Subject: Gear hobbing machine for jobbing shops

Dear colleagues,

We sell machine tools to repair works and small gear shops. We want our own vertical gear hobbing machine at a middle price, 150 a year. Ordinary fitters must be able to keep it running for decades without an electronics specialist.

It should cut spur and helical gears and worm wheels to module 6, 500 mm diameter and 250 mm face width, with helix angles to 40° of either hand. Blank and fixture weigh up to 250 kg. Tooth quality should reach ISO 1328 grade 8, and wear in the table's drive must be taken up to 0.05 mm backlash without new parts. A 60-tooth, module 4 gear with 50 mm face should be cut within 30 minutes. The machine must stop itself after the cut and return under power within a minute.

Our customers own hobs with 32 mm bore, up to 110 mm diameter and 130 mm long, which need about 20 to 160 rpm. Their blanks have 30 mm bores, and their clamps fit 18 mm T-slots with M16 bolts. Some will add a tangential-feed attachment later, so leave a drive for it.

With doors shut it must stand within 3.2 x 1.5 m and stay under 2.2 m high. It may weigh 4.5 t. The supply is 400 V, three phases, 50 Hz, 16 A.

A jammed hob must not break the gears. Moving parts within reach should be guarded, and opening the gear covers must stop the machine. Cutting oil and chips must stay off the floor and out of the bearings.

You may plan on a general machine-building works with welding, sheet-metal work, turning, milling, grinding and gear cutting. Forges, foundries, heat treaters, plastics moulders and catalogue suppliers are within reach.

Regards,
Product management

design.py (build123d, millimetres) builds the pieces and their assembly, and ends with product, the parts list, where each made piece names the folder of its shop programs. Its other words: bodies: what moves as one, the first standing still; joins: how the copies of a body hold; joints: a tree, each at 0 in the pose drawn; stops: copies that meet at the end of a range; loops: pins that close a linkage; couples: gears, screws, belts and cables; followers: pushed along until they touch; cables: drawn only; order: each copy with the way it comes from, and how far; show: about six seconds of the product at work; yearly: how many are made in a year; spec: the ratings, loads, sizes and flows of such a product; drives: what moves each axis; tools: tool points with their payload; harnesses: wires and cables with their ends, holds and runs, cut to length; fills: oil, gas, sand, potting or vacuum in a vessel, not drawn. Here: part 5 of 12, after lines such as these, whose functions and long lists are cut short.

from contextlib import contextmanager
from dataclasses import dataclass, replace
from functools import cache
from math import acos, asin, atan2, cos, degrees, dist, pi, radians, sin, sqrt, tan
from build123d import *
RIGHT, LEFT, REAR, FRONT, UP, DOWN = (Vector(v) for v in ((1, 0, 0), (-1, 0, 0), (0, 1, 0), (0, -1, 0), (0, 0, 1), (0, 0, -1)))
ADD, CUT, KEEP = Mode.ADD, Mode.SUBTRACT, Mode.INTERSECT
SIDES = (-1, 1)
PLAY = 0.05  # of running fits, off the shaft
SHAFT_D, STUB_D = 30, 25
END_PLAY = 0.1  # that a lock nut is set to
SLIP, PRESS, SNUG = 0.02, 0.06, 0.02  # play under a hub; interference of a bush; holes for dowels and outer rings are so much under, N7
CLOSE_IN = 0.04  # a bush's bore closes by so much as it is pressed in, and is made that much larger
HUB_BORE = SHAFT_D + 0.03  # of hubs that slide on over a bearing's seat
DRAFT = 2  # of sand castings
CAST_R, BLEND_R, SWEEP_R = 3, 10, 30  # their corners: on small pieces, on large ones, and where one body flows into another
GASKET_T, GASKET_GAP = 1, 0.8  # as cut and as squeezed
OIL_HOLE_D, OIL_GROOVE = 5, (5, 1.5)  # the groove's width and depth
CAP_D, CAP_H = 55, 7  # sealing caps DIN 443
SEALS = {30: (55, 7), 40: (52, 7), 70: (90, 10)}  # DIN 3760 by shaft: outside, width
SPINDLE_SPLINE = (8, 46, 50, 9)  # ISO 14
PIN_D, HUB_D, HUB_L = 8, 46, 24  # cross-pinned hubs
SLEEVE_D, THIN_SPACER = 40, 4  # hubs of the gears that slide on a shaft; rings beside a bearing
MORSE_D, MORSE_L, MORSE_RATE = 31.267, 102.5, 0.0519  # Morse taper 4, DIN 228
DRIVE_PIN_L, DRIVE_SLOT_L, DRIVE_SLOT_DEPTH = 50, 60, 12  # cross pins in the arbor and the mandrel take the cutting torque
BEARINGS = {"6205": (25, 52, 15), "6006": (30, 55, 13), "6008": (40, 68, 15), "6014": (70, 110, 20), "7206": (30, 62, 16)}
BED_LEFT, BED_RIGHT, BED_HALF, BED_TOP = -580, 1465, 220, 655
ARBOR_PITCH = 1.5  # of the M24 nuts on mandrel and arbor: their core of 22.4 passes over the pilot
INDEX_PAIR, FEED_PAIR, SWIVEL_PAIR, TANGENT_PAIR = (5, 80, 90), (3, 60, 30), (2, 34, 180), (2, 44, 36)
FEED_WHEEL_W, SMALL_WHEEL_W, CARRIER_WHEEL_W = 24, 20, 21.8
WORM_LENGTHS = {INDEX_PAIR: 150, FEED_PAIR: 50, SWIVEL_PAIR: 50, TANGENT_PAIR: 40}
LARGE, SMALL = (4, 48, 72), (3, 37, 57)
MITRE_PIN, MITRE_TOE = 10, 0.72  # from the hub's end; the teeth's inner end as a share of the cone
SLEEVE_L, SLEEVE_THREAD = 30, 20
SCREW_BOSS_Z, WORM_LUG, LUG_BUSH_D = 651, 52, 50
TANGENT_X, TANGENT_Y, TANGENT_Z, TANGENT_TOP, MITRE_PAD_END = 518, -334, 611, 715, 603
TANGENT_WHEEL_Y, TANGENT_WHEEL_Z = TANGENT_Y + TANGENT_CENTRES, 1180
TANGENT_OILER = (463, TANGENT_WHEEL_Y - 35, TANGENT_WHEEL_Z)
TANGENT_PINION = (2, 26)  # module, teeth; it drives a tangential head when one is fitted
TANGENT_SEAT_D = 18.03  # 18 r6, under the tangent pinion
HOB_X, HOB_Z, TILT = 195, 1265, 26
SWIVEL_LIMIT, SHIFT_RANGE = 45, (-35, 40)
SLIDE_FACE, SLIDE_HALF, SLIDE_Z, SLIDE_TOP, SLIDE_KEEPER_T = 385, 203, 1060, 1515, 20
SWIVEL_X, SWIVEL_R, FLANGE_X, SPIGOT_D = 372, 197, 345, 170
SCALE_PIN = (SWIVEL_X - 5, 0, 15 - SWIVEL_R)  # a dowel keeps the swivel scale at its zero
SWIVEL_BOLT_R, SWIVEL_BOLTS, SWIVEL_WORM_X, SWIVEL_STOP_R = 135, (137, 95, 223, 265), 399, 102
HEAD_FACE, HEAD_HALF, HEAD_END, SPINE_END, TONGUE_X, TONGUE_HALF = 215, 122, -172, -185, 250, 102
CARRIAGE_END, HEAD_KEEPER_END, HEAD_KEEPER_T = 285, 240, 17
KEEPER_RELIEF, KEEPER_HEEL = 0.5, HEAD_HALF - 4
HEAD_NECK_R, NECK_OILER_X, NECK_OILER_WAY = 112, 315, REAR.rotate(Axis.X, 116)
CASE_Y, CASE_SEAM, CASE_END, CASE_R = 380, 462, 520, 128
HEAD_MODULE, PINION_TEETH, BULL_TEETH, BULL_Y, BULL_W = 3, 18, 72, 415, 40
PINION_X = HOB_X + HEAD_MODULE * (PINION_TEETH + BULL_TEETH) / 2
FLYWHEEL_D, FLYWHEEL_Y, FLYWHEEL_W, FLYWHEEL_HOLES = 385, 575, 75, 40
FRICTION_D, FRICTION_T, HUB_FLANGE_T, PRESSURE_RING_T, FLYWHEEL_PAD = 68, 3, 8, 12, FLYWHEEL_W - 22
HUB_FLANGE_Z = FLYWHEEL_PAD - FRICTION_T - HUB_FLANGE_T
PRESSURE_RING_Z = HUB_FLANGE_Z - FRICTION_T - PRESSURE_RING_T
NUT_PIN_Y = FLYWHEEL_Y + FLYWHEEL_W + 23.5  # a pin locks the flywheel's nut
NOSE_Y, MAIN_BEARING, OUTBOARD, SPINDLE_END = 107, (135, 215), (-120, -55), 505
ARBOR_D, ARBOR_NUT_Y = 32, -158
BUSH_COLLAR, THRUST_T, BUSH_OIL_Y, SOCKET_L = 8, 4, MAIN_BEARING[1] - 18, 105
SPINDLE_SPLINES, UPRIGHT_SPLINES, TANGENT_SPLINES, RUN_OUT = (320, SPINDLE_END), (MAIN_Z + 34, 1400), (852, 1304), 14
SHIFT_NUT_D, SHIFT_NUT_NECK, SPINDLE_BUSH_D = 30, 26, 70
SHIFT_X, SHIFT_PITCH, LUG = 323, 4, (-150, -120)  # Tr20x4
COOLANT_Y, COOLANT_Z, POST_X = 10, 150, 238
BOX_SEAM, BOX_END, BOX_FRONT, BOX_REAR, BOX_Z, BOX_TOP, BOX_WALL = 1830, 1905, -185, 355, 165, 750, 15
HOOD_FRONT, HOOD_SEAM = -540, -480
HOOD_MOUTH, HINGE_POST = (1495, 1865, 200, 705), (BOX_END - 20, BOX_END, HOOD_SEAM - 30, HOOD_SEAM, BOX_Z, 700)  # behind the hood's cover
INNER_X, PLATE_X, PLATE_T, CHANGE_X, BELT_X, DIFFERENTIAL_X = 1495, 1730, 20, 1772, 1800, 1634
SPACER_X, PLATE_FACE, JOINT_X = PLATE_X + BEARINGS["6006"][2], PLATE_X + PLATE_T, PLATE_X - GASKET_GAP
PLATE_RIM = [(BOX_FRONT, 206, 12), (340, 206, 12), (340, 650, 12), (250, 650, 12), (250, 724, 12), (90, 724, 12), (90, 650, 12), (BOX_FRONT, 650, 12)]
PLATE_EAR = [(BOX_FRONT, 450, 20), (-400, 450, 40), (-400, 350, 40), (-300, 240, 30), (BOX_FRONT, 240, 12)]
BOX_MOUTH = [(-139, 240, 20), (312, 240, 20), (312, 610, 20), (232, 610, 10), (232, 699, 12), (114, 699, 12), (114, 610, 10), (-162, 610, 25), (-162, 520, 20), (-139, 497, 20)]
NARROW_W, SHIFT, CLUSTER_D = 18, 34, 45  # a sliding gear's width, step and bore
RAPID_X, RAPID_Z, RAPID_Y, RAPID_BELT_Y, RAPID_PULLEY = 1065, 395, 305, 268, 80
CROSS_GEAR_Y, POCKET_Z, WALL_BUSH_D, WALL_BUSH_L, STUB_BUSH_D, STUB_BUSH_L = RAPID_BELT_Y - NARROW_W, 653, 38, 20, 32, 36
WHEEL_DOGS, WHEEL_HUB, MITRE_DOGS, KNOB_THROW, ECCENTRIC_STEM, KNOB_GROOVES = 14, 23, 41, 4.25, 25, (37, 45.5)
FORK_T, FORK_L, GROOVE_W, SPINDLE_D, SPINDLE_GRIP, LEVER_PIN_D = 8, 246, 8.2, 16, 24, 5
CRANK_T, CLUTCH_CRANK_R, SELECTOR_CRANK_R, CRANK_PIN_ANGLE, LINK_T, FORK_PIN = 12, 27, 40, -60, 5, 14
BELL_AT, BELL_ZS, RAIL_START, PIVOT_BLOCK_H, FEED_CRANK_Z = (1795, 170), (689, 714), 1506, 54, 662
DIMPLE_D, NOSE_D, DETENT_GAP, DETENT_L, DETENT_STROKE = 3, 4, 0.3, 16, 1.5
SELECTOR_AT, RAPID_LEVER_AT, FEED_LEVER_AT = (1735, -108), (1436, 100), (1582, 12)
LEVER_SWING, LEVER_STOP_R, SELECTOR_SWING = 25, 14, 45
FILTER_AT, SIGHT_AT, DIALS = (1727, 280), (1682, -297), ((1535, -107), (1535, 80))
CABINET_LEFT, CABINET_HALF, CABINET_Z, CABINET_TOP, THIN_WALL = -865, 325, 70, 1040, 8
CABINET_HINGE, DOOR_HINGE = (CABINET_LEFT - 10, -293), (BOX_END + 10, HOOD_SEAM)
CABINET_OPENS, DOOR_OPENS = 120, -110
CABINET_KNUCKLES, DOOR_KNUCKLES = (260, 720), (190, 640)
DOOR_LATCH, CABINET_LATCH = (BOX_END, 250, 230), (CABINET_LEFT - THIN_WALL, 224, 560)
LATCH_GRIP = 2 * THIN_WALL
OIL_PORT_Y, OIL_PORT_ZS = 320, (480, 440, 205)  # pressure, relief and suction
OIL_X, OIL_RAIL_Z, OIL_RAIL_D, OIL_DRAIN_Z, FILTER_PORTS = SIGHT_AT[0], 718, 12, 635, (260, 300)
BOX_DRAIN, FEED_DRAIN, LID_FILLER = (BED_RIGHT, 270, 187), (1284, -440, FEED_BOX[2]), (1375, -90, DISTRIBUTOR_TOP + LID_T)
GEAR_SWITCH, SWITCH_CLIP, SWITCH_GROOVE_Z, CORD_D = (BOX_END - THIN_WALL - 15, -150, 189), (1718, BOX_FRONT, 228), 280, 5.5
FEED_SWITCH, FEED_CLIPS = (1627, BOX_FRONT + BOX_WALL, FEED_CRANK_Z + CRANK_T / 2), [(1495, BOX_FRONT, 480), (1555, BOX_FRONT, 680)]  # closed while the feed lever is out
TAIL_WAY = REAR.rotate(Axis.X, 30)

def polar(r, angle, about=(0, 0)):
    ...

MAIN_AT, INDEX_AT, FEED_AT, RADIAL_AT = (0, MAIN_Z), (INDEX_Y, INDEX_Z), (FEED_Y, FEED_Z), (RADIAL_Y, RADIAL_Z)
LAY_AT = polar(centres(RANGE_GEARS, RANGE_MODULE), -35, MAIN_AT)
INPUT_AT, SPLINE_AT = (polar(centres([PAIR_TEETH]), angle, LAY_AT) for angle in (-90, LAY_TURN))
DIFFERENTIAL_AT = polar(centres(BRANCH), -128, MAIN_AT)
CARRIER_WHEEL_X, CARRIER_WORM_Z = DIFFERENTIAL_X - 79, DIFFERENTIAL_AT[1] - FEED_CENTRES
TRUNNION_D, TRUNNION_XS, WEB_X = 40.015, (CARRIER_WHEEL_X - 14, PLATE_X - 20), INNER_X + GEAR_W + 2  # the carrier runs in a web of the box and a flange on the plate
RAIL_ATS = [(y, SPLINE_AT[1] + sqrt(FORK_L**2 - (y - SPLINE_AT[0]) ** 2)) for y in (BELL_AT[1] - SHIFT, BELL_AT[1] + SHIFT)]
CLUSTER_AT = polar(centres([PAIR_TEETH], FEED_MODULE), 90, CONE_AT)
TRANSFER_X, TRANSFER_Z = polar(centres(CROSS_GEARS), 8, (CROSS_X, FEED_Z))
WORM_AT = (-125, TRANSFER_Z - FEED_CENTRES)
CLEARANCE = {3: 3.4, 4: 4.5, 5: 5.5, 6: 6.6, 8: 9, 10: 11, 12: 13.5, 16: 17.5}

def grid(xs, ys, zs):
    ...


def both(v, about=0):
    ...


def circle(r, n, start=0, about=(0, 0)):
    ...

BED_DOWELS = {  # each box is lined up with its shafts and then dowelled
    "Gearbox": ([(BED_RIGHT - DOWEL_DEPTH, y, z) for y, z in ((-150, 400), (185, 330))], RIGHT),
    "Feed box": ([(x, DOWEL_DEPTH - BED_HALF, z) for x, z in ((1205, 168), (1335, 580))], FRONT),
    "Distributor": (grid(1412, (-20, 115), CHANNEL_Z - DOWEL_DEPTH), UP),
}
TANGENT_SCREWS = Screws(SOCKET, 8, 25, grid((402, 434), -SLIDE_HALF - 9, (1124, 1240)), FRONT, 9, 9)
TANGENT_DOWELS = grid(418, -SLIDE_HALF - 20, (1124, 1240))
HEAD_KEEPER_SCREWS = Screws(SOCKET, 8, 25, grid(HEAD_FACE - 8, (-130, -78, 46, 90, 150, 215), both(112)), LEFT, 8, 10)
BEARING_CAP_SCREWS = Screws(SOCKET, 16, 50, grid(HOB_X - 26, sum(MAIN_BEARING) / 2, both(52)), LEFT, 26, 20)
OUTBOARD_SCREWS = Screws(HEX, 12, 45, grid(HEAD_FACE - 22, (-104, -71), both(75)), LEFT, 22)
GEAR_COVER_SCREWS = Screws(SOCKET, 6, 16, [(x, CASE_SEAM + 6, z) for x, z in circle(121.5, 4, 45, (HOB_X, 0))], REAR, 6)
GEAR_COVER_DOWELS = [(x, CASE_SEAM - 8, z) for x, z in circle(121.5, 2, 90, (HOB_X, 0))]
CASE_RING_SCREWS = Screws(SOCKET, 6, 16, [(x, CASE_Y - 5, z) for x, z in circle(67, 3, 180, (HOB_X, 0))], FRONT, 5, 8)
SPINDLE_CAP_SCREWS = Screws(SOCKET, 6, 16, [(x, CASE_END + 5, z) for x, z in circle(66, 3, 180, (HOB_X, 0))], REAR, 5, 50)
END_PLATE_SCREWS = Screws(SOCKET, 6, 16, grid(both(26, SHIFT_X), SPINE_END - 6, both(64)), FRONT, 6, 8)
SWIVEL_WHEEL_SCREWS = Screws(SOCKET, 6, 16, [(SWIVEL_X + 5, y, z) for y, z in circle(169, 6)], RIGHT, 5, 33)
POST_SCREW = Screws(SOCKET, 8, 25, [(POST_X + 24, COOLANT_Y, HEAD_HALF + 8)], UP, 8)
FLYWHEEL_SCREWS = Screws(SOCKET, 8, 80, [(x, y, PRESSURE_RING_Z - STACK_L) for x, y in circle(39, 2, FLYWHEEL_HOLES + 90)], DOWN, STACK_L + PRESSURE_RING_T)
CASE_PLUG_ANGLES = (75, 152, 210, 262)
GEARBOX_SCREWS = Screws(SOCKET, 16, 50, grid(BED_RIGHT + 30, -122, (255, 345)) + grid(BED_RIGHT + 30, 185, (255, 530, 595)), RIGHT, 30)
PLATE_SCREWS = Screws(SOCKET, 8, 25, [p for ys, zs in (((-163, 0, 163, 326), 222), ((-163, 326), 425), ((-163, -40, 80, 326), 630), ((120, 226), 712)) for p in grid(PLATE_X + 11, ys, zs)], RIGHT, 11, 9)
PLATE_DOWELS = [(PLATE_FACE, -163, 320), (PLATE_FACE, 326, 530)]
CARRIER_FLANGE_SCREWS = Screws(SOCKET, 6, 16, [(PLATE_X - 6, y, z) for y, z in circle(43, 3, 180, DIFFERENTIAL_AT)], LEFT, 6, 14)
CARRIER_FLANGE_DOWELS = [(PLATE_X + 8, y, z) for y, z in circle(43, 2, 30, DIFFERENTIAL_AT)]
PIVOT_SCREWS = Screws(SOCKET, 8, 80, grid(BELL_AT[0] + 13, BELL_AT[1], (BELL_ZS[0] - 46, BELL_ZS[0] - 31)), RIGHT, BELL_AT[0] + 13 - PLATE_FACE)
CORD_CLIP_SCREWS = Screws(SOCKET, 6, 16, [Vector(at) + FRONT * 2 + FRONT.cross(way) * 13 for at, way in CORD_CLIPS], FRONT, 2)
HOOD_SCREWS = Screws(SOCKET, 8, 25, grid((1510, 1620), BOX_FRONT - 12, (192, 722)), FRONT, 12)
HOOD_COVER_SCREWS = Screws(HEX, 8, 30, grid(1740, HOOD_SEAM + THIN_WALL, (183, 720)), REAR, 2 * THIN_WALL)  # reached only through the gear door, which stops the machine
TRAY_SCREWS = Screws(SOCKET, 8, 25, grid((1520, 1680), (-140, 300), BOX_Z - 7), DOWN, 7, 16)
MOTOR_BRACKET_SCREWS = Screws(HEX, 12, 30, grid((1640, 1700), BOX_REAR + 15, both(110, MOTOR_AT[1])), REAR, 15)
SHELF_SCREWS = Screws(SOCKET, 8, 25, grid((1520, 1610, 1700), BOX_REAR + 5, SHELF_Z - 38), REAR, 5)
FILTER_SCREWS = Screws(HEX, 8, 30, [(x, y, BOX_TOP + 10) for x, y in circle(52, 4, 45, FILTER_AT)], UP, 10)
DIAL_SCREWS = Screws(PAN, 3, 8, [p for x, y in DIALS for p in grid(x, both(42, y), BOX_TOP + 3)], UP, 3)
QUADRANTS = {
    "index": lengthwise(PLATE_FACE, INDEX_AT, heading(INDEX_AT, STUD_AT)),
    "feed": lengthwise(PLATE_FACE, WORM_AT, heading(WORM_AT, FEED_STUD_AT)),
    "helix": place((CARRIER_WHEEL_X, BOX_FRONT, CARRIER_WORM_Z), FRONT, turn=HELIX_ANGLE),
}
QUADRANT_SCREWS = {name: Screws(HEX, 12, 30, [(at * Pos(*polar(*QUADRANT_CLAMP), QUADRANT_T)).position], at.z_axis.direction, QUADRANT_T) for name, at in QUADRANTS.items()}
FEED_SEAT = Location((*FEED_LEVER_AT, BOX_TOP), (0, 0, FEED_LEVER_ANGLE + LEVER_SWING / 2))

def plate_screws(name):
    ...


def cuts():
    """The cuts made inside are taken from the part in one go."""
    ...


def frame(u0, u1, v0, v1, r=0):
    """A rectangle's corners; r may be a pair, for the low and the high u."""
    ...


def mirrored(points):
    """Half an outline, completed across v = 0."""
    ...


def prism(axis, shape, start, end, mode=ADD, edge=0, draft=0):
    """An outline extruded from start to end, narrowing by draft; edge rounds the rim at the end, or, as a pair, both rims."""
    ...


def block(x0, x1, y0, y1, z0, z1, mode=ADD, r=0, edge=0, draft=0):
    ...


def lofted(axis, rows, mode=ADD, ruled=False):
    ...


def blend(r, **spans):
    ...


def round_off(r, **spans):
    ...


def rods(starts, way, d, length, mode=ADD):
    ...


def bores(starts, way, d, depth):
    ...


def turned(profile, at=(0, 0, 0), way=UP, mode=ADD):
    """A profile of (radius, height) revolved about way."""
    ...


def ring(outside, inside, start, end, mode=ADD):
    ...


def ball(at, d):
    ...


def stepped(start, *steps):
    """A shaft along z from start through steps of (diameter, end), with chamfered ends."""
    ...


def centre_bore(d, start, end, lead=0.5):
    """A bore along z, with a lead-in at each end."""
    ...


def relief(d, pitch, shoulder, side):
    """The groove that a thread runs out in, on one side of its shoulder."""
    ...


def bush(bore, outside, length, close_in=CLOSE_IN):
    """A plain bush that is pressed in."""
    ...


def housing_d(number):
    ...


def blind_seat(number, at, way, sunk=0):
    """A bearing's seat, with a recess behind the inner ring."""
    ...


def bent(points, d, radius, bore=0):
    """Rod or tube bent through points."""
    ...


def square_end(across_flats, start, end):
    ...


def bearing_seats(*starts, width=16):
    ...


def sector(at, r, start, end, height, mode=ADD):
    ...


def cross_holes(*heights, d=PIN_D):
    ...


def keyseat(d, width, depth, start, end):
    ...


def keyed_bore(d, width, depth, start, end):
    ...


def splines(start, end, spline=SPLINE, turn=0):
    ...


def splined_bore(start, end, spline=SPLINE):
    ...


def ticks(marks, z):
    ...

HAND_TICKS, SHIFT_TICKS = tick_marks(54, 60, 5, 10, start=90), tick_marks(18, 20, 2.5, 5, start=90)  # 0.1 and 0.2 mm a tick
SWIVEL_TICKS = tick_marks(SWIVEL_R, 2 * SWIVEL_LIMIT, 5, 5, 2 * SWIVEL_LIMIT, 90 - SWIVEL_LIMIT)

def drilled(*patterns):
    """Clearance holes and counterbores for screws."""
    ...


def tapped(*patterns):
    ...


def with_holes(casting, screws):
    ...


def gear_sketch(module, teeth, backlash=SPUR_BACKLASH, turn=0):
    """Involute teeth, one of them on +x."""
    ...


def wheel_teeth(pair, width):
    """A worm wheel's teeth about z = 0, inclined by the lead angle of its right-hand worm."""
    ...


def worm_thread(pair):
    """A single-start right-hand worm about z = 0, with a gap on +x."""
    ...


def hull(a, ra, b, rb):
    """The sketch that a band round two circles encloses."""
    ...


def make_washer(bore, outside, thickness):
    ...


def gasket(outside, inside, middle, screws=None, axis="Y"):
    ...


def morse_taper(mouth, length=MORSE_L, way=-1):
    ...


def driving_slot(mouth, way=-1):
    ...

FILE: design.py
def tangent_housing_casting():
    worm, wheel = (TANGENT_X, TANGENT_Y, TANGENT_WHEEL_Z), (0, TANGENT_WHEEL_Y, TANGENT_WHEEL_Z)
    with BuildPart() as housing:
        turned([(0, -50), (45, -50, 6), (45, 38, 9), (32, 38, CAST_R), (32, 48, 3), (0, 48)], worm)
        turned([(0, 437), (30, 437, 4), (34, 480, 14), (46, 492, 8), (46, 548, 5), (0, 548)], wheel, RIGHT)
        prism("Y", frame(390, 448, 1110, 1254, 10), -SLIDE_HALF, -SLIDE_HALF - 17, edge=4)
        prism("Z", [(402, -SLIDE_HALF - 4), (444, -SLIDE_HALF - 4), (490, -250, 20), (490, TANGENT_WHEEL_Y), (439, TANGENT_WHEEL_Y), (439, -240, 20)], *both(27, TANGENT_WHEEL_Z), edge=(7, 7))
        blend(4, y=(-SLIDE_HALF, -SLIDE_HALF - 17))
        rods((TANGENT_X, TANGENT_WHEEL_Y, TANGENT_WHEEL_Z), UP, 22, 52)
        blend(CAST_R, y=both(12, TANGENT_WHEEL_Y), z=(TANGENT_WHEEL_Z + 35, TANGENT_WHEEL_Z + 52))
        rods(TANGENT_OILER, REAR, 16, 8)
    return housing.part


def make_tangent_housing():
    worm, wheel = (TANGENT_X, TANGENT_Y, TANGENT_WHEEL_Z), (0, TANGENT_WHEEL_Y, TANGENT_WHEEL_Z)
    with BuildPart() as housing:
        add(tangent_housing_casting())
        with cuts():
            bores((TANGENT_X - 10, *wheel[1:]), RIGHT, 80, 60)
            bores((430, *wheel[1:]), RIGHT, 20, 80)
            bores((*worm[:2], worm[2] + WORM_LENGTHS[TANGENT_PAIR] / 2), DOWN, LUG_BUSH_D, 80)
            bores(worm, UP, 38, 50)
            bores((TANGENT_X, TANGENT_WHEEL_Y, TANGENT_WHEEL_Z), UP, 8, 52)
            bores(TANGENT_OILER, REAR, 8, 30)
            drilled(TANGENT_SCREWS)
            bores(TANGENT_DOWELS, REAR, 8, 20)
    return housing.part


def make_tangent_worm():
    with BuildPart() as worm:
        add(worm_thread(TANGENT_PAIR))
        stepped(-50, (SLEEVE_D - PLAY, SLEEVE_L - 52), (38 - PLAY, 49))
        splined_bore(-50, 50)
    return worm.part


def make_tangent_wheel():
    with BuildPart() as wheel:
        wheel_teeth(TANGENT_PAIR, SMALL_WHEEL_W)
        stepped(0, (20 - PLAY, TANGENT_X - 437 + PLAY), (TANGENT_SEAT_D, TANGENT_X - 415))
        keyseat(18.1, 6, 3.55, TANGENT_X - 434, TANGENT_X - 418)
        bores((0, 0, TANGENT_X - 415), DOWN, 6, 18)
    return wheel.part


def make_tangent_pinion():
    with BuildPart() as pinion:
        prism("Z", gear_sketch(*TANGENT_PINION), 0, 22 - PLAY)
        keyed_bore(18, 6, 2.8, 0, 22)
    return pinion.part


def make_tangent_cap():
    with BuildPart() as cap:
        stepped(0, (80 + PRESS, 5))
    return cap.part


# ---------------------------------------------------------------- Hob head


def case_sketch(less=0):
    return hull((HOB_X, 0), CASE_R - less, (PINION_X - 38, 0), 78 - less)


def hob_head_casting():
    with BuildPart() as head:
        prism("Y", frame(HEAD_FACE, 296, *both(HEAD_HALF), (0, 16)), CASE_Y + 20, HEAD_END + 20)
        with BuildPart():  # the end wall sweeps down to the flange
            prism("Y", mirrored([(HEAD_FACE, HEAD_HALF), (284, HEAD_HALF, 24), (318, 92, 40), (FLANGE_X + 5, 88)]), HEAD_END, HEAD_END + 40)
            for side in SIDES:
                round_off(BLEND_R, y=HEAD_END, z=(side, side * HEAD_HALF))
        prism("Y", frame(280, 361, -80, 80, 12), SPINE_END, 0)
        lofted("Y", [(y, [(280, -half), (back, -edge, 14), (back, edge, 14), (280, half)]) for y, back, half, edge in ((60, 361, 100, 80), (205, 361, HEAD_HALF - 1, 92))], ruled=True)
        prism("Y", mirrored([(280, HEAD_HALF - 1), (369, 72, 24)]), SWIVEL_R + 3, CASE_Y + 20)
        prism("Y", case_sketch(), CASE_SEAM, CASE_Y, edge=14)
        turned([(0, 285), (HEAD_NECK_R, 285), (HEAD_NECK_R, FLANGE_X, 16), (SWIVEL_R - 1, FLANGE_X, 8), (SWIVEL_R - 1, SWIVEL_X - 10), (SWIVEL_R - 7, SWIVEL_X - 10), (SWIVEL_R - 7, SWIVEL_X),
                ((SPIGOT_D - PLAY) / 2, SWIVEL_X), ((SPIGOT_D - PLAY) / 2, SWIVEL_X + 12), (0, SWIVEL_X + 12)], way=RIGHT)
        for angle in CASE_PLUG_ANGLES:
            at, way = case_plug(angle)
            turned([(0, -19), (18, -19), (15, 0, 2), (0, 0)], at, way)
        rods([(275, 235, HEAD_HALF - 10), (272, -148, HEAD_HALF - 10)], UP, 30, 14)
        blend(4, y=(CASE_Y + 21, CASE_SEAM))
        # The carriage's way
        block(HEAD_FACE, TONGUE_X, SPINE_END, CASE_Y - 30, *both(TONGUE_HALF + PLAY), CUT)
        bores((HOB_X, SPINE_END, 0), REAR, 164, CASE_Y - SPINE_END)
        prism("Z", frame(HOB_X, TONGUE_X - 4, HEAD_KEEPER_END, CASE_Y, (0, 22)), *both(HEAD_HALF), CUT)
        block(FLANGE_X - 10, SWIVEL_X - 10, -SWIVEL_R, SPINE_END, -80, 80, CUT)
        block(270, SHIFT_X + 24, SPINE_END, LUG[1] + SHIFT_RANGE[1], -24, 24, CUT)
        bores([(FLANGE_X, *polar(SWIVEL_BOLT_R, a)) for a in SWIVEL_BOLTS], LEFT, 40, 48)  # room for the clamp nuts
        # Rooms of the drive
        bores((PINION_X - 45, 0, 0), RIGHT, 142, 100)
        prism("Y", hull((HOB_X, 0), 115, (PINION_X, 0), 33), BULL_Y - 5, CASE_SEAM, CUT)
    return head.part


def make_hob_head():
    with BuildPart() as head:
        add(hob_head_casting())
        with cuts():  # seats of the drive
            bores((HOB_X, CASE_Y, 0), REAR, housing_d("6014"), 40)
            bores((PINION_X, 50, 0), REAR, 48, 30)
            bores((PINION_X, LARGE[2] + 4, 0), REAR, housing_d("6006"), 20)
            bores((PINION_X, LARGE[2] + 20, 0), REAR, 55.5, CASE_Y)
            bores((PINION_X, BULL_Y - 21, 0), REAR, housing_d("7206"), 20)
        with cuts():
            for at, way in map(case_plug, CASE_PLUG_ANGLES):
                bores(at, -way, 12, 34)
            bores([(FLANGE_X, *polar(SWIVEL_BOLT_R, a)) for a in SWIVEL_BOLTS], RIGHT, CLEARANCE[16], 30)
            bores((SWIVEL_X, -SWIVEL_STOP_R, 0), LEFT, 12 - SNUG, 18)
            bores(SCALE_PIN, DOWN, 6 - SNUG, 9)
            bores((275, 235, HEAD_HALF + 4), DOWN, 10, 20)
            bores((272, -148, HEAD_HALF + 4), DOWN, 8, 12)
            bores((272, -148, HEAD_HALF + 4), DOWN, 6.5, HEAD_HALF)  # the oil cup drips on the carriage and its screw
            for d, depth in ((8, 12), (6.5, 85)):  # the neck's oiler feeds the mitres
                bores(RIGHT * NECK_OILER_X + NECK_OILER_WAY * HEAD_NECK_R, -NECK_OILER_WAY, d, depth)
            bores(GEAR_COVER_DOWELS, REAR, 6 - SNUG, 8)
            tapped(HEAD_KEEPER_SCREWS, GEAR_COVER_SCREWS, CASE_RING_SCREWS, END_PLATE_SCREWS, SWIVEL_WHEEL_SCREWS, POST_SCREW)
    return head.part


def case_plug(angle):
    x, z = polar(1, angle)
    way = Vector(x, 0, z)
    return Vector(HOB_X, 440, 0) + way * (CASE_R + 14), way


def gear_cover_casting():
    with BuildPart() as cover:
        prism("Y", case_sketch(), CASE_SEAM, CASE_SEAM + 32, edge=22, draft=DRAFT)
        turned([(0, CASE_SEAM + 20), (112, CASE_SEAM + 20), (98, CASE_END, 12), (0, CASE_END)], (HOB_X, 0, 0), REAR)
        blend(8)
        turned([(0, CASE_SEAM + 5), (38, CASE_SEAM + 5), (36, CASE_END, 5), (0, CASE_END)], (PINION_X, 0, 0), REAR)
    return cover.part


def make_gear_cover():
    with BuildPart() as cover:
        add(gear_cover_casting())
        with cuts():
            bores((HOB_X, CASE_SEAM, 0), REAR, housing_d("6014"), 38)
            bores((HOB_X, CASE_SEAM, 0), REAR, SEALS[70][0], 60)
            bores((PINION_X, CASE_SEAM, 0), REAR, housing_d("7206"), 38)
            bores((PINION_X, CASE_SEAM, 0), REAR, SEALS[40][0], 60)
            bores(GEAR_COVER_DOWELS, REAR, 6, 17)
            drilled(GEAR_COVER_SCREWS)
            for x, y, z in GEAR_COVER_SCREWS.seats:
                prism("Y", hull((x, z), 7, (1.2 * x - 0.2 * HOB_X, 1.2 * z), 7), y, CASE_END, CUT)
            tapped(SPINDLE_CAP_SCREWS)
    return cover.part


def make_case_ring():
    with BuildPart() as flange:
        turned([(36, CASE_Y - 12), (80, CASE_Y - 12, 2), (80, CASE_Y), (55 - PLAY, CASE_Y), (55 - PLAY, CASE_Y + 8), (SEALS[70][0] / 2, CASE_Y + 8), (SEALS[70][0] / 2, CASE_Y - 3), (36, CASE_Y - 3)], (HOB_X, 0, 0), REAR)
        drilled(CASE_RING_SCREWS)
    return flange.part


def make_spindle_cap():
    with BuildPart() as cap:
        turned([(48, CASE_END), (80, CASE_END), (80, CASE_END + 14, 2), (58, CASE_END + 14), (58, CASE_END + 54, 4), (16, CASE_END + 54), (16, CASE_END + 48), (48, CASE_END + 48)], (HOB_X, 0, 0), REAR)
        drilled(SPINDLE_CAP_SCREWS)
    return cap.part


def make_swivel_scale():
    with BuildPart() as scale:
        ring(2 * SWIVEL_R, 2 * SWIVEL_R - 14.09, 0, 9.8)
        ticks(SWIVEL_TICKS, 0)
        bores((0, SCALE_PIN[2], 5), FRONT, 6.1, 16)
    return scale.part


def carriage_casting():
    with BuildPart() as carriage:
        rods((HOB_X, HEAD_END, 0), REAR, 160, CARRIAGE_END - HEAD_END)
        block(0, HEAD_FACE, HEAD_END, CARRIAGE_END, *both(HEAD_HALF), CUT)
        block(HEAD_FACE, TONGUE_X, HEAD_END, CARRIAGE_END, *both(TONGUE_HALF))
        bores((HOB_X, HEAD_END, 0), REAR, 126, CARRIAGE_END - HEAD_END)
        prism("Y", mirrored([(HOB_X, 78), (TONGUE_X - 5, 78), (TONGUE_X - 5, 50), (HOB_X + 68, 20)]), *MAIN_BEARING)
        prism("Y", frame(HOB_X + 70, SHIFT_X + 22, -22, 22, (0, 10)), *LUG)
    return carriage.part


def make_carriage():
    with BuildPart() as carriage:
        add(carriage_casting())
        bores((SHIFT_X, LUG[0], 0), REAR, SHIFT_NUT_D, LUG[1] - LUG[0])
        bores((SHIFT_X, sum(LUG) / 2, 0), RIGHT, 8, 22)
        bores((HOB_X, MAIN_BEARING[0], 0), REAR, SPINDLE_BUSH_D, 80)
        tapped(BEARING_CAP_SCREWS, OUTBOARD_SCREWS)
    return carriage.part


def make_shift_nut():
    """A set screw stands in its groove."""
    length = LUG[1] - LUG[0]
    with BuildPart() as nut:
        add(bush(20, SHIFT_NUT_D, length, 0))
        ring(SHIFT_NUT_D + 1, SHIFT_NUT_NECK, *both(4.1, length / 2), CUT)
    return nut.part


def head_keeper(side):
    """A clamp strip: it stands on its heel, and its screws draw its lip down on the carriage. They are eased to shift the hob."""
    with BuildPart() as keeper:
        block(HEAD_FACE - HEAD_KEEPER_T, HEAD_FACE, HEAD_END, HEAD_KEEPER_END, side * 88, side * HEAD_HALF)
        block(HEAD_FACE - KEEPER_RELIEF, HEAD_FACE, HEAD_END, HEAD_KEEPER_END, side * (TONGUE_HALF - 1), side * KEEPER_HEEL, CUT)
        drilled(HEAD_KEEPER_SCREWS)
        if side > 0:
            bores((HEAD_FACE, -161, 104), LEFT, 10, HEAD_KEEPER_T)
    return keeper.part


def make_upper_head_keeper():
    return head_keeper(1)


def make_lower_head_keeper():
    return head_keeper(-1)


def make_setting_pointer():
    with BuildPart() as pointer:
        stepped(-14, (10, 0), (14, 145))
        relief(10, 1.5, 0, -1)
        block(2, 8, -8, 8, 128, 145, CUT)
    return pointer.part

def bearing_cap_casting():
    y0, y1 = MAIN_BEARING
    with BuildPart() as cap:
        prism("X", mirrored([(y0, 50, 10), (y0 + 18, 76, 12), (y1 - 6, 76, 8), (y1, 60, 8)]), HOB_X, HOB_X - 45, edge=5)
    return cap.part


def make_bearing_cap():
    with BuildPart() as cap:
        add(bearing_cap_casting())
        bores((HOB_X, MAIN_BEARING[0], 0), REAR, SPINDLE_BUSH_D, 80)
        bores((HOB_X - 45, BUSH_OIL_Y, 0), RIGHT, 8, 12)
        drilled(BEARING_CAP_SCREWS)
    return cap.part


def make_spindle_bush():
    (y0, y1), (width, depth) = MAIN_BEARING, OIL_GROOVE
    with BuildPart() as flanged:
        stepped(y0 - BUSH_COLLAR, (84, y0), (SPINDLE_BUSH_D + SNUG, y1), (84, y1 + BUSH_COLLAR))
        centre_bore(55, y0 - BUSH_COLLAR, y1 + BUSH_COLLAR)
        bores((0, 0, BUSH_OIL_Y - width / 2), UP, 55 + 2 * depth, width)
        bores((0, 0, BUSH_OIL_Y), FRONT, 4.5, SPINDLE_BUSH_D)  # under the cap's oiler
    return flanged.part


def make_thrust_washer():
    return make_washer(55.2, 78, THRUST_T)


def make_hob_spindle():
    start, end = SPINDLE_SPLINES
    with BuildPart() as spindle:
        stepped(NOSE_Y, (72, MAIN_BEARING[0] - BUSH_COLLAR), (55 - PLAY, MAIN_BEARING[1] + BUSH_COLLAR), (55, MAIN_BEARING[1] + 36), (50 - PLAY, start - RUN_OUT), (45, start), (50 - PLAY, end))
        relief(55, 2, MAIN_BEARING[1] + BUSH_COLLAR - 2, 1)
        splines(start, end, SPINDLE_SPLINE)
        turned(morse_taper(NOSE_Y, SOCKET_L, 1), mode=CUT)
        driving_slot(NOSE_Y, 1)
        bores((0, 0, 0), UP, CLEARANCE[16], SPINDLE_END)
    return spindle.part


def make_hob_arbor():
    with BuildPart() as arbor:
        stepped(ARBOR_NUT_Y - 28, (24, ARBOR_NUT_Y + 3), (ARBOR_D - SLIP / 2, NOSE_Y - 10), (44, NOSE_Y - 2), (30, NOSE_Y + 2))
        relief(24, ARBOR_PITCH, ARBOR_NUT_Y + 3, -1)
        turned(morse_taper(NOSE_Y, way=1))
        cross_holes(NOSE_Y + DRIVE_SLOT_DEPTH / 2, d=PIN_D - SNUG)
        keyseat(ARBOR_D, 8, 4, OUTBOARD[1] + 4, NOSE_Y - 20)
        bores((0, 0, NOSE_Y + MORSE_L), DOWN, 16, 36)
    return arbor.part


def make_drawbar():
    with BuildPart() as bar:
        stepped(NOSE_Y + MORSE_L - 26, (16, SPINDLE_END), (27, SPINDLE_END + 16))
        square_end(17, SPINDLE_END + 5, SPINDLE_END + 16)
    return bar.part


def make_arbor_sleeve():
    with BuildPart() as journal:
        stepped(ARBOR_NUT_Y, (45 - PLAY, OUTBOARD[1] + 4))
        bores((0, 0, ARBOR_NUT_Y), UP, 25, 3)
        bores((0, 0, ARBOR_NUT_Y + 3), UP, ARBOR_D, 120)
    return journal.part


def outboard_bearing_casting():
    with BuildPart() as bearing:
        turned(frame(0, 42, *OUTBOARD, (0, 4)), (HOB_X, 0, 0), REAR)
        prism("X", frame(*OUTBOARD, -86, 86, 8), HEAD_FACE, HEAD_FACE - OUTBOARD_SCREWS.grip)
    return bearing.part


def make_outboard_bearing():
    with BuildPart() as bearing:
        add(outboard_bearing_casting())
        bores((HOB_X, OUTBOARD[0], 0), REAR, 55, 70)
        bores((HOB_X, sum(OUTBOARD) / 2, 0), LEFT, OIL_HOLE_D, 42)
        drilled(OUTBOARD_SCREWS)
    return bearing.part


def make_outboard_bush():
    with BuildPart() as flanged:
        stepped(OUTBOARD[0] - 5, (62, OUTBOARD[0]), (55 + PRESS, OUTBOARD[1]))
        centre_bore(45 + CLOSE_IN, OUTBOARD[0] - 5, OUTBOARD[1])
        bores((0, 0, (sum(OUTBOARD) - OIL_GROOVE[0]) / 2), UP, 45 + 2 * OIL_GROOVE[1], OIL_GROOVE[0])
        bores((0, 0, sum(OUTBOARD) / 2), FRONT, 4.5, 30)
    return flanged.part


def make_bull_gear():
    with BuildPart() as gear:
        prism("Z", gear_sketch(HEAD_MODULE, BULL_TEETH), BULL_Y, BULL_Y + BULL_W)
        stepped(CASE_Y - 10, (70 + SNUG, CASE_Y + 28), (80, CASE_SEAM + 18), (70 + SNUG, CASE_SEAM + 50))
        splined_bore(CASE_Y - 10, CASE_END, SPINDLE_SPLINE)
    return gear.part


def make_pinion_shaft():
    with BuildPart() as shaft:
        prism("Z", gear_sketch(HEAD_MODULE, PINION_TEETH), BULL_Y - 1, BULL_Y + BULL_W + 1)
        stepped(34, (SHAFT_D - SLIP, BULL_Y - 5), (38, CASE_SEAM + 22), (SHAFT_D - SLIP, FLYWHEEL_Y + FLYWHEEL_W - 6), (20, FLYWHEEL_Y + FLYWHEEL_W + 31))
        relief(20, 2.5, FLYWHEEL_Y + FLYWHEEL_W - 6, 1)
        bearing_seats(LARGE[2] + 3, BULL_Y - 21, CASE_SEAM + 22)
        cross_holes(LARGE[2] - MITRE_PIN)
        cross_holes(NUT_PIN_Y, d=LEVER_PIN_D)
        keyseat(SHAFT_D, 8, 4, FLYWHEEL_Y + 20, FLYWHEEL_Y + 60)
    return shaft.part


def make_flywheel():
    r = FLYWHEEL_D / 2
    with BuildPart() as wheel:
        turned([(0, FLYWHEEL_PAD), (50, FLYWHEEL_PAD), (52, FLYWHEEL_W - 20), (r - 34, FLYWHEEL_W - 20, 6), (r - 32, 0), (r - 3, 0), (r, 3), (r, FLYWHEEL_W - 3), (r - 3, FLYWHEEL_W), (0, FLYWHEEL_W)])
        centre_bore(HUB_D, FLYWHEEL_PAD, FLYWHEEL_W)
        bores(list(FLYWHEEL_SCREWS.seats), UP, FLYWHEEL_SCREWS.d, FLYWHEEL_W)
        bores([(x, y, 0) for x, y in circle(128, 2, FLYWHEEL_HOLES)], UP, 42, FLYWHEEL_W)  # for the drawbar's spanner
    return wheel.part


def make_flywheel_hub():
    with BuildPart() as hub:
        stepped(0, (HUB_D - PLAY, HUB_FLANGE_Z), (FRICTION_D, HUB_FLANGE_Z + HUB_FLANGE_T), (HUB_D - PLAY, FLYWHEEL_W))
        centre_bore(SHAFT_D, 0, FLYWHEEL_W)
        keyed_bore(SHAFT_D, 8, 3.3, 0, FLYWHEEL_W)
    return hub.part


def make_pressure_ring():
    with BuildPart() as plate:
        stepped(PRESSURE_RING_Z, (98, PRESSURE_RING_Z + PRESSURE_RING_T))
        centre_bore(HUB_D + 1, PRESSURE_RING_Z, PRESSURE_RING_Z + PRESSURE_RING_T)
        drilled(FLYWHEEL_SCREWS)
    return plate.part


def end_plate_casting():
    with BuildPart() as plate:
        prism("Y", frame(*both(38, SHIFT_X), -78, 78, 10), SPINE_END, SPINE_END - 13, edge=4, draft=DRAFT)
        turned([(0, 10), (24, 10), (20, 26, 2), (0, 26)], (SHIFT_X, SPINE_END, 0), FRONT)
        blend(6)
    return plate.part


def make_end_plate():
    with BuildPart() as plate:
        add(end_plate_casting())
        bores((SHIFT_X, SPINE_END, 0), FRONT, 16, 26)
        bores((SHIFT_X, SPINE_END, 0), FRONT, 28, 6)
        drilled(END_PLATE_SCREWS)
    return plate.part


def make_shift_screw():
    with BuildPart() as screw:
        stepped(-103, (20, 0), (27, 6), (16 - PLAY, 73))
        relief(20, SHIFT_PITCH, 0, -1)
        square_end(12, 48, 73)
        cross_holes(35, d=LEVER_PIN_D)
    return screw.part


def make_shift_dial():
    with BuildPart() as dial:
        stepped(26 + PLAY, (36, 31), (30, 41))
        Hole(8)
        cross_holes(35, d=LEVER_PIN_D)
        ticks(SHIFT_TICKS, 26 + PLAY)
    return dial.part


def make_pipe_post():
    with BuildPart() as post:
        block(-34, 10, -16, 16, 0, 8, r=3)
        block(-33, -15, -16, 16, 8, 58, r=3)
        bores((0, 0, 0), UP, CLEARANCE[8], 8)
        bores((-40, 0, COOLANT_Z - HEAD_HALF), RIGHT, 21.5, 30)
        bores((-24, 0, 58), DOWN, 8, 30)
    return post.part


def make_coolant_pipe():
    with BuildPart() as pipe:
        ring(21, 15, 0, 100)
    return pipe.part


def make_elbow():
    """A G1/2 elbow; the pipe enters from +x, and the outlet is toward +z."""
    with BuildPart() as elbow:
        bent([(24, 0, 0), (0, 0, 0), (0, 0, 30)], 27, 14.5, 15)
        turned(frame(7.5, 15.5, 17, 27), way=RIGHT)
        ring(32, 15, 24, 34)
        bores((15, 0, 0), RIGHT, 21, 14)
    return elbow.part


def make_coolant_cock():
    """A G1/2 angle valve with a hose tail."""
    with BuildPart() as cock:
        ball((0, 0, 0), 38)
        rods((0, 0, 0), LEFT, 30, 24)
        stepped(0, (24, 34), (8, 50), (40, 55))
        rods((0, 0, 20), TAIL_WAY, 16, 50)
        bores((-4, 0, 0), LEFT, 21, 22)
    return cock.part


# ---------------------------------------------------------------- Gearbox


def knuckles(hinge, heights, toward, opens=0):
    """Cast hinge lugs that reach from the pin to the point toward. The frame's have a tooth, which stops in a notch of the door's when it opens so far."""
    for z in heights:
        low = z + (25 if opens else 0)
        prism("Z", hull(hinge, 9.5, toward, 7), low, low + 25)
        if opens:
            sector((*hinge, low), 10.5, -30 - max(opens, 0), 30 - min(opens, 0), 5.5, CUT)
        else:
            sector((*hinge, low + 25), 9, -30, 30, 5)


def hinge_bores(hinge, heights, door=False):
    bores([(*hinge, z + 25 * door) for z in heights], UP, PIN_D + (0.2 if door else -SNUG), 30)


def hood_outline(wall=0):
    return frame(BED_RIGHT + wall, BOX_END - wall, HOOD_FRONT + wall, BOX_REAR - wall, 42 - wall)


def lever_seat(seat, depth, stop_r=LEVER_STOP_R, detent_r=LEVER_STOP_R):
    """The holes under a lever: for its spindle, its stop pin and its detent."""
    for r, d, length in ((0, SPINDLE_D, depth), (-stop_r, 6 - SNUG, 9), (detent_r, 8, DETENT_L + 3)):
        bores((seat * Pos(r, 0)).position, -seat.z_axis.direction, d, length)


def gear_pocket(wall=0):
    """The dry room of the transfer gear, which opens into the rapid guard."""
    return hull((TRANSFER_X, TRANSFER_Z), 90 + wall, (BED_RIGHT, POCKET_Z), 87 + wall)


def gearbox_casting():
    front, rear, floor, ceiling = BOX_FRONT + BOX_WALL, BOX_REAR - BOX_WALL, BOX_Z + BOX_WALL, BOX_TOP - BOX_WALL
    with BuildPart() as box:
        prism("Z", frame(BED_RIGHT, BOX_SEAM + 60, BOX_FRONT - 60, BOX_REAR, 24), BOX_Z, BOX_TOP, edge=16)
        block(BED_RIGHT, BOX_SEAM, BOX_FRONT, BOX_REAR, BOX_Z, BOX_TOP, KEEP)
        prism("Y", [(BED_RIGHT, BOX_TOP - 20), (BED_RIGHT, BOX_TOP + 16), (1565, BOX_TOP + 16), (1595, BOX_TOP - 10)], 245, 312)
        with BuildPart(mode=CUT):  # the gear room with its bosses
            prism("X", frame(front, rear, floor, ceiling, 12), INNER_X, PLATE_X - 26, edge=(CAST_R, CAST_R))
            prism("Y", gear_pocket(8), CROSS_GEAR_Y - 18, rear, CUT)
            prism("X", frame(BOX_FRONT, DIFFERENTIAL_AT[0] + 42, *both(42, DIFFERENTIAL_AT[1]), (0, 40)), WEB_X, TRUNNION_XS[0], CUT)
            bores((TRANSFER_X, CROSS_GEAR_Y, TRANSFER_Z), FRONT, 60, WALL_BUSH_L)
            bores((TRANSFER_X, WORM_AT[0] - WHEEL_HUB - 2, TRANSFER_Z), FRONT, 52, 30)
            bores((CARRIER_WHEEL_X, DIFFERENTIAL_AT[0] - 25 - HUB_L - END_PLAY, CARRIER_WORM_Z), FRONT, 64, 60)
            bores((*FEED_LEVER_AT, FEED_CRANK_Z + CRANK_T + END_PLAY), UP, 48, ceiling - FEED_CRANK_Z)
            block(OIL_X - 14, PLATE_X, FILTER_PORTS[0] - 24, FILTER_PORTS[0] + 16, OIL_RAIL_Z - 14, BOX_TOP, CUT)
            for y, z in RAIL_ATS:
                prism("X", frame(*both(14, y), z - 14, BOX_TOP + 14, 13.9), INNER_X, RAIL_START + SHIFT + 15, CUT)
            for screws in (QUADRANT_SCREWS["helix"], HOOD_SCREWS, TRAY_SCREWS, MOTOR_BRACKET_SCREWS, SHELF_SCREWS):
                bores(list(screws.seats), -screws.way, 3 * screws.d + 6, screws.length + screws.d + 2)
        with cuts():
            prism("X", BOX_MOUTH, PLATE_X - 26, PLATE_X, CUT)
            prism("Y", gear_pocket(), CROSS_GEAR_Y - 8, RAPID_Y + 2, CUT)
            prism("X", frame(WORM_AT[0] - 20, 30, TRANSFER_Z - 40, TRANSFER_Z + 34, 10), INNER_X, INNER_X - 5, CUT)
        with BuildPart(mode=CUT):  # the change gears' room
            prism("X", frame(BOX_FRONT - 20, BOX_REAR - 12, BOX_Z + 12, BOX_TOP - 12, 8), JOINT_X, BOX_SEAM)
            block(SELECTOR_AT[0] - 24, BOX_SEAM, *both(28, SELECTOR_AT[1]), BELL_ZS[0] - 22, BOX_TOP - 12, r=20)
            block(BELT_X - 6, BOX_SEAM, BOX_REAR - 20, BOX_REAR, 225, 450)
            bores((*FILTER_AT, BOX_TOP), DOWN, 54, 52)
        block(BED_RIGHT, BED_RIGHT + 20, BOX_FRONT, -40, *both(8, SWITCH_GROOVE_Z), CUT)  # for the door switch's cable
        for (x, y, _), back, top in (((BOX_END - THIN_WALL, *DOOR_LATCH[1:]), THIN_WALL, 200), (GEAR_SWITCH, 12, 204)):  # for the door's latch and switch
            prism("Y", [(BOX_SEAM, BOX_Z), (x, BOX_Z), (x, top), (x - back, top), (x - back, BOX_Z + 12, 2), (BOX_SEAM, BOX_Z + 12)], *both(25, y))
    return box.part


def make_gearbox():
    with BuildPart() as box:
        add(gearbox_casting())
        with cuts():  # seats and journals
            for at, number in ((LAY_AT, "6006"), (INPUT_AT, "6006"), (WORM_AT, "6006"), (SPLINE_AT, "6205")):
                blind_seat(number, (INNER_X, *at), LEFT)
            for at in (MAIN_AT, DIFFERENTIAL_AT):
                blind_seat("6006", (INNER_X, *at), LEFT, THIN_SPACER)
            bores((TRUNNION_XS[0], *DIFFERENTIAL_AT), LEFT, housing_d("6008"), BEARINGS["6008"][2])
            bores((WEB_X, *DIFFERENTIAL_AT), RIGHT, 63, 10)
            bores((BED_RIGHT, *MAIN_AT), RIGHT, SHAFT_D + 2, INNER_X - BED_RIGHT)
            bores((BED_RIGHT, *MAIN_AT), RIGHT, *SEALS[SHAFT_D])
            bores(QUADRANTS["helix"].position, REAR, SHAFT_D, 80)
            bores(QUADRANTS["helix"].position, REAR, *SEALS[SLEEVE_D])
            bores((TRANSFER_X, BOX_FRONT, TRANSFER_Z), REAR, STUB_BUSH_D, 40)
            bores((TRANSFER_X, CROSS_GEAR_Y - WALL_BUSH_L, TRANSFER_Z), REAR, WALL_BUSH_D, 130)
            bores((TRANSFER_X, BOX_REAR, TRANSFER_Z), FRONT, CAP_D, CAP_H)
            bores([(RAIL_START - SHIFT, *at) for at in RAIL_ATS], RIGHT, SPINDLE_D, 90)
            bores((*SELECTOR_AT, BOX_TOP), DOWN, 40, 12)
            lever_seat(FEED_SEAT, 80)
            bores(GEAR_SWITCH, LEFT, 18, 12)
            bores(FEED_SWITCH, FRONT, 18, BOX_WALL)
        with cuts():  # oil ways
            bores((*FILTER_AT, BOX_TOP), DOWN, 40, 44)
            bores(grid(BED_RIGHT, OIL_PORT_Y, OIL_PORT_ZS), RIGHT, 14, INNER_X - BED_RIGHT)
            bores((OIL_X, FILTER_PORTS[1], BOX_TOP), DOWN, 14, BOX_WALL)
            bores((OIL_X, FILTER_PORTS[0], BOX_TOP), DOWN, 7, BOX_TOP - OIL_RAIL_Z)
            bores((OIL_X, BOX_FRONT, OIL_RAIL_Z), REAR, OIL_RAIL_D + PLAY, BOX_WALL + 2)
            bores((OIL_X, FILTER_PORTS[0] + 5, OIL_RAIL_Z), FRONT, OIL_RAIL_D + PLAY, 30)
            bores((OIL_X, BOX_FRONT, OIL_DRAIN_Z), REAR, 14, BOX_WALL)
            bores(BOX_DRAIN, RIGHT, 12, INNER_X - BED_RIGHT)
        with cuts():
            bores(PLATE_DOWELS, LEFT, 12 - SNUG, 33)
            bores(*BED_DOWELS["Gearbox"], 12, 33)
            drilled(GEARBOX_SCREWS)
            tapped(PLATE_SCREWS, HOOD_SCREWS, TRAY_SCREWS, MOTOR_BRACKET_SCREWS, SHELF_SCREWS, QUADRANT_SCREWS["helix"], CORD_CLIP_SCREWS)
            tapped(FILTER_SCREWS, DIAL_SCREWS, *map(plate_screws, ("Speed plate", "Lever plate")))
    return box.part


def make_bearing_plate():
    through = (MAIN_AT, LAY_AT, INPUT_AT, DIFFERENTIAL_AT, WORM_AT, INDEX_AT, CLUSTER_AT)
    with BuildPart() as plate:
        prism("X", PLATE_RIM + PLATE_EAR, PLATE_X, PLATE_FACE)
        with cuts():
            bores([(PLATE_X, *at) for at in through], RIGHT, housing_d("6006"), SPACER_X - PLATE_X)
            bores([(PLATE_X, *at) for at in through], RIGHT, SEALS[SLEEVE_D][0], PLATE_T)
            blind_seat("6205", (PLATE_X, *SPLINE_AT), RIGHT)
            for at, way in zip(RAIL_ATS, (FRONT, REAR)):
                bores((PLATE_X, *at), RIGHT, SPINDLE_D, PLATE_T)
                bores((PLATE_X + PLATE_T / 2, *at), way, 8, 50)
            bores(PLATE_DOWELS, LEFT, 12, PLATE_T)
            bores(CARRIER_FLANGE_DOWELS, LEFT, 6 - SNUG, 8)
            drilled(PLATE_SCREWS)
            tapped(QUADRANT_SCREWS["index"], QUADRANT_SCREWS["feed"], PIVOT_SCREWS, CARRIER_FLANGE_SCREWS)
    return plate.part


def make_plate_gasket():
    with BuildPart() as sheet:
        add(gasket(PLATE_RIM, BOX_MOUTH, PLATE_X - GASKET_GAP / 2, PLATE_SCREWS, "X"))
        bores(PLATE_DOWELS, LEFT, 12.5, 30)
    return sheet.part


def hood_shell():
    prism("Z", hood_outline(), BOX_Z, BOX_TOP, edge=30)
    prism("Z", hood_outline(THIN_WALL), BOX_Z, BOX_TOP - THIN_WALL, CUT, edge=30 - THIN_WALL)


def hood_casting():
    with BuildPart() as hood:
        hood_shell()
        block(BED_RIGHT, BOX_SEAM, HOOD_SEAM, BOX_FRONT, BOX_Z, BOX_TOP, KEEP)
        # The frame round its mouth, the spigot that carries the cover, and the gear door's post
        for wall, part in ((THIN_WALL - 1, (BED_RIGHT, BOX_SEAM, HOOD_SEAM, HOOD_SEAM + THIN_WALL, BOX_Z, BOX_TOP)), (THIN_WALL + 1, (BED_RIGHT, BOX_END, HOOD_SEAM - THIN_WALL, HOOD_SEAM, BOX_Z, BOX_TOP)), (0, HINGE_POST)):
            with BuildPart():
                prism("Z", hood_outline(wall), BOX_Z, BOX_TOP - wall, edge=30 - wall)
                block(*part, KEEP)
        prism("Y", frame(*HOOD_MOUTH, 20), *both(THIN_WALL, HOOD_SEAM), CUT)
        for z0, z1 in ((BOX_Z, BOX_Z + 45), (BOX_TOP - 45, BOX_TOP - 6)):
            block(BED_RIGHT + (4, 26)[z0 > BOX_Z], 1650, BOX_FRONT - 12, BOX_FRONT, z0, z1)
        for y, z in (INDEX_AT, CLUSTER_AT):
            prism("X", frame(y - 24, BOX_FRONT, *both(24, z), (22, 0)), BED_RIGHT, BED_RIGHT + THIN_WALL, CUT)
        bores((*SIGHT_AT, BOX_TOP), DOWN, 58, THIN_WALL)
        knuckles(DOOR_HINGE, DOOR_KNUCKLES, (BOX_END - 7.5, HOOD_FRONT + 42))
    return hood.part


def make_hood():
    with BuildPart() as hood:
        add(hood_casting())
        hinge_bores(DOOR_HINGE, DOOR_KNUCKLES)
        drilled(HOOD_SCREWS, HOOD_COVER_SCREWS)
    return hood.part


def hood_cover_casting():
    """It is drawn off by its grip to change the helix gears."""
    x0, x1, y0, y1, z0, z1 = HINGE_POST
    with BuildPart() as cover:
        hood_shell()
        block(BED_RIGHT, BOX_END, HOOD_FRONT, HOOD_SEAM, BOX_Z, BOX_TOP, KEEP)
        block(x0, x1, y0 - 1, y1, z0, z1 + 1, CUT)
        rods([(x, HOOD_SEAM - THIN_WALL, z) for x, _, z in HOOD_COVER_SCREWS.seats], FRONT, 18, HOOD_SEAM - HOOD_FRONT - 14)
        prism("Y", frame(1598, 1702, 580, 644, 10), HOOD_FRONT + 4, HOOD_FRONT + 22)
        with BuildPart(mode=CUT):  # finger grip
            turned([(0, 0), (44, 0), (30, 15, 14), (0, 15)], (1650, HOOD_FRONT, 632), REAR)
            block(1590, 1710, HOOD_FRONT, HOOD_FRONT + 20, 632, 690, CUT)
    return cover.part


def make_hood_cover():
    with BuildPart() as cover:
        add(hood_cover_casting())
        tapped(HOOD_COVER_SCREWS)
    return cover.part


def gear_door_casting():
    with BuildPart() as door:
        prism("Z", hood_outline(), BOX_Z + 2, BOX_TOP, edge=30)
        prism("Z", hood_outline(THIN_WALL), BOX_Z, BOX_TOP - THIN_WALL, CUT, edge=30 - THIN_WALL)
        block(BOX_SEAM, BOX_END, HOOD_SEAM + 4, BOX_REAR, BOX_Z, BOX_TOP, KEEP)
        knuckles(DOOR_HINGE, DOOR_KNUCKLES, (BOX_END - 0.5, HOOD_FRONT + 105), DOOR_OPENS)
    return door.part


def make_gear_door():
    with BuildPart() as door:
        add(gear_door_casting())
        hinge_bores(DOOR_HINGE, DOOR_KNUCKLES, True)
        bores(DOOR_LATCH, LEFT, 22, THIN_WALL)
    return door.part


def make_latch_body():
    """A quarter-turn latch, M22."""
    with BuildPart() as body:
        stepped(-THIN_WALL, (22, 0), (28, 5))
        Hole(6)
    return body.part


def make_latch_knob():
    with BuildPart() as knob:
        stepped(-LATCH_GRIP, (18, -THIN_WALL), (11.9, 5), (20, 10))
        block(-20, 20, -4, 4, 9, 26, r=3)
        block(-4, 4, -4, 4, -LATCH_GRIP - 3.8, -LATCH_GRIP)
        bores((0, 0, -1), DOWN, 6, 20)
    return knob.part


def make_latch_tongue():
    with BuildPart() as tongue:
        block(-9, 44, -9, 9, -LATCH_GRIP - 4, -LATCH_GRIP, r=6)
        block(*both(4 + PLAY), *both(4 + PLAY), -LATCH_GRIP - 4, -LATCH_GRIP, CUT)
    return tongue.part


def drip_tray_casting():
    with BuildPart() as tray:
        prism("Z", frame(BED_RIGHT, BOX_END + 20, HOOD_FRONT - 20, BOX_REAR, 50), BOX_Z, BOX_Z - 22, edge=14)
        block(BED_RIGHT + 14, BOX_END + 12, HOOD_FRONT - 12, BOX_FRONT - 15, BOX_Z, BOX_Z - 15, CUT, r=42, edge=8)
        block(BED_RIGHT + 90, BOX_END + 12, -115, 275, BOX_Z, BOX_Z - 15, CUT, r=20, edge=8)
    return tray.part


def make_drip_tray():
    return with_holes(drip_tray_casting(), TRAY_SCREWS)


def pinned_gear(module, teeth, width, bore=SHAFT_D):
    with BuildPart() as gear:
        prism("Z", gear_sketch(module, teeth), 1, width - 1)
        stepped(0, (bore + 8, 2), (HUB_D, width + HUB_L))
        centre_bore(bore, 0, width + HUB_L)
        cross_holes(width + HUB_L / 2)
    return gear.part


def keyed_gear(module, teeth, width, bore=HUB_BORE, boss=38, turn=0, length=None):
    length = length or width
    rim = Face(gear_sketch(module, teeth, turn=turn).wire(), [Wire.make_circle(boss / 2)])
    with BuildPart() as gear:
        rods((0, 0, 0), UP, boss, length)
        centre_bore(bore, 0, length)
        keyed_bore(bore, 8, 3.3, 0, length)
        prism("Z", rim, 1, width - 1)
    return gear.part
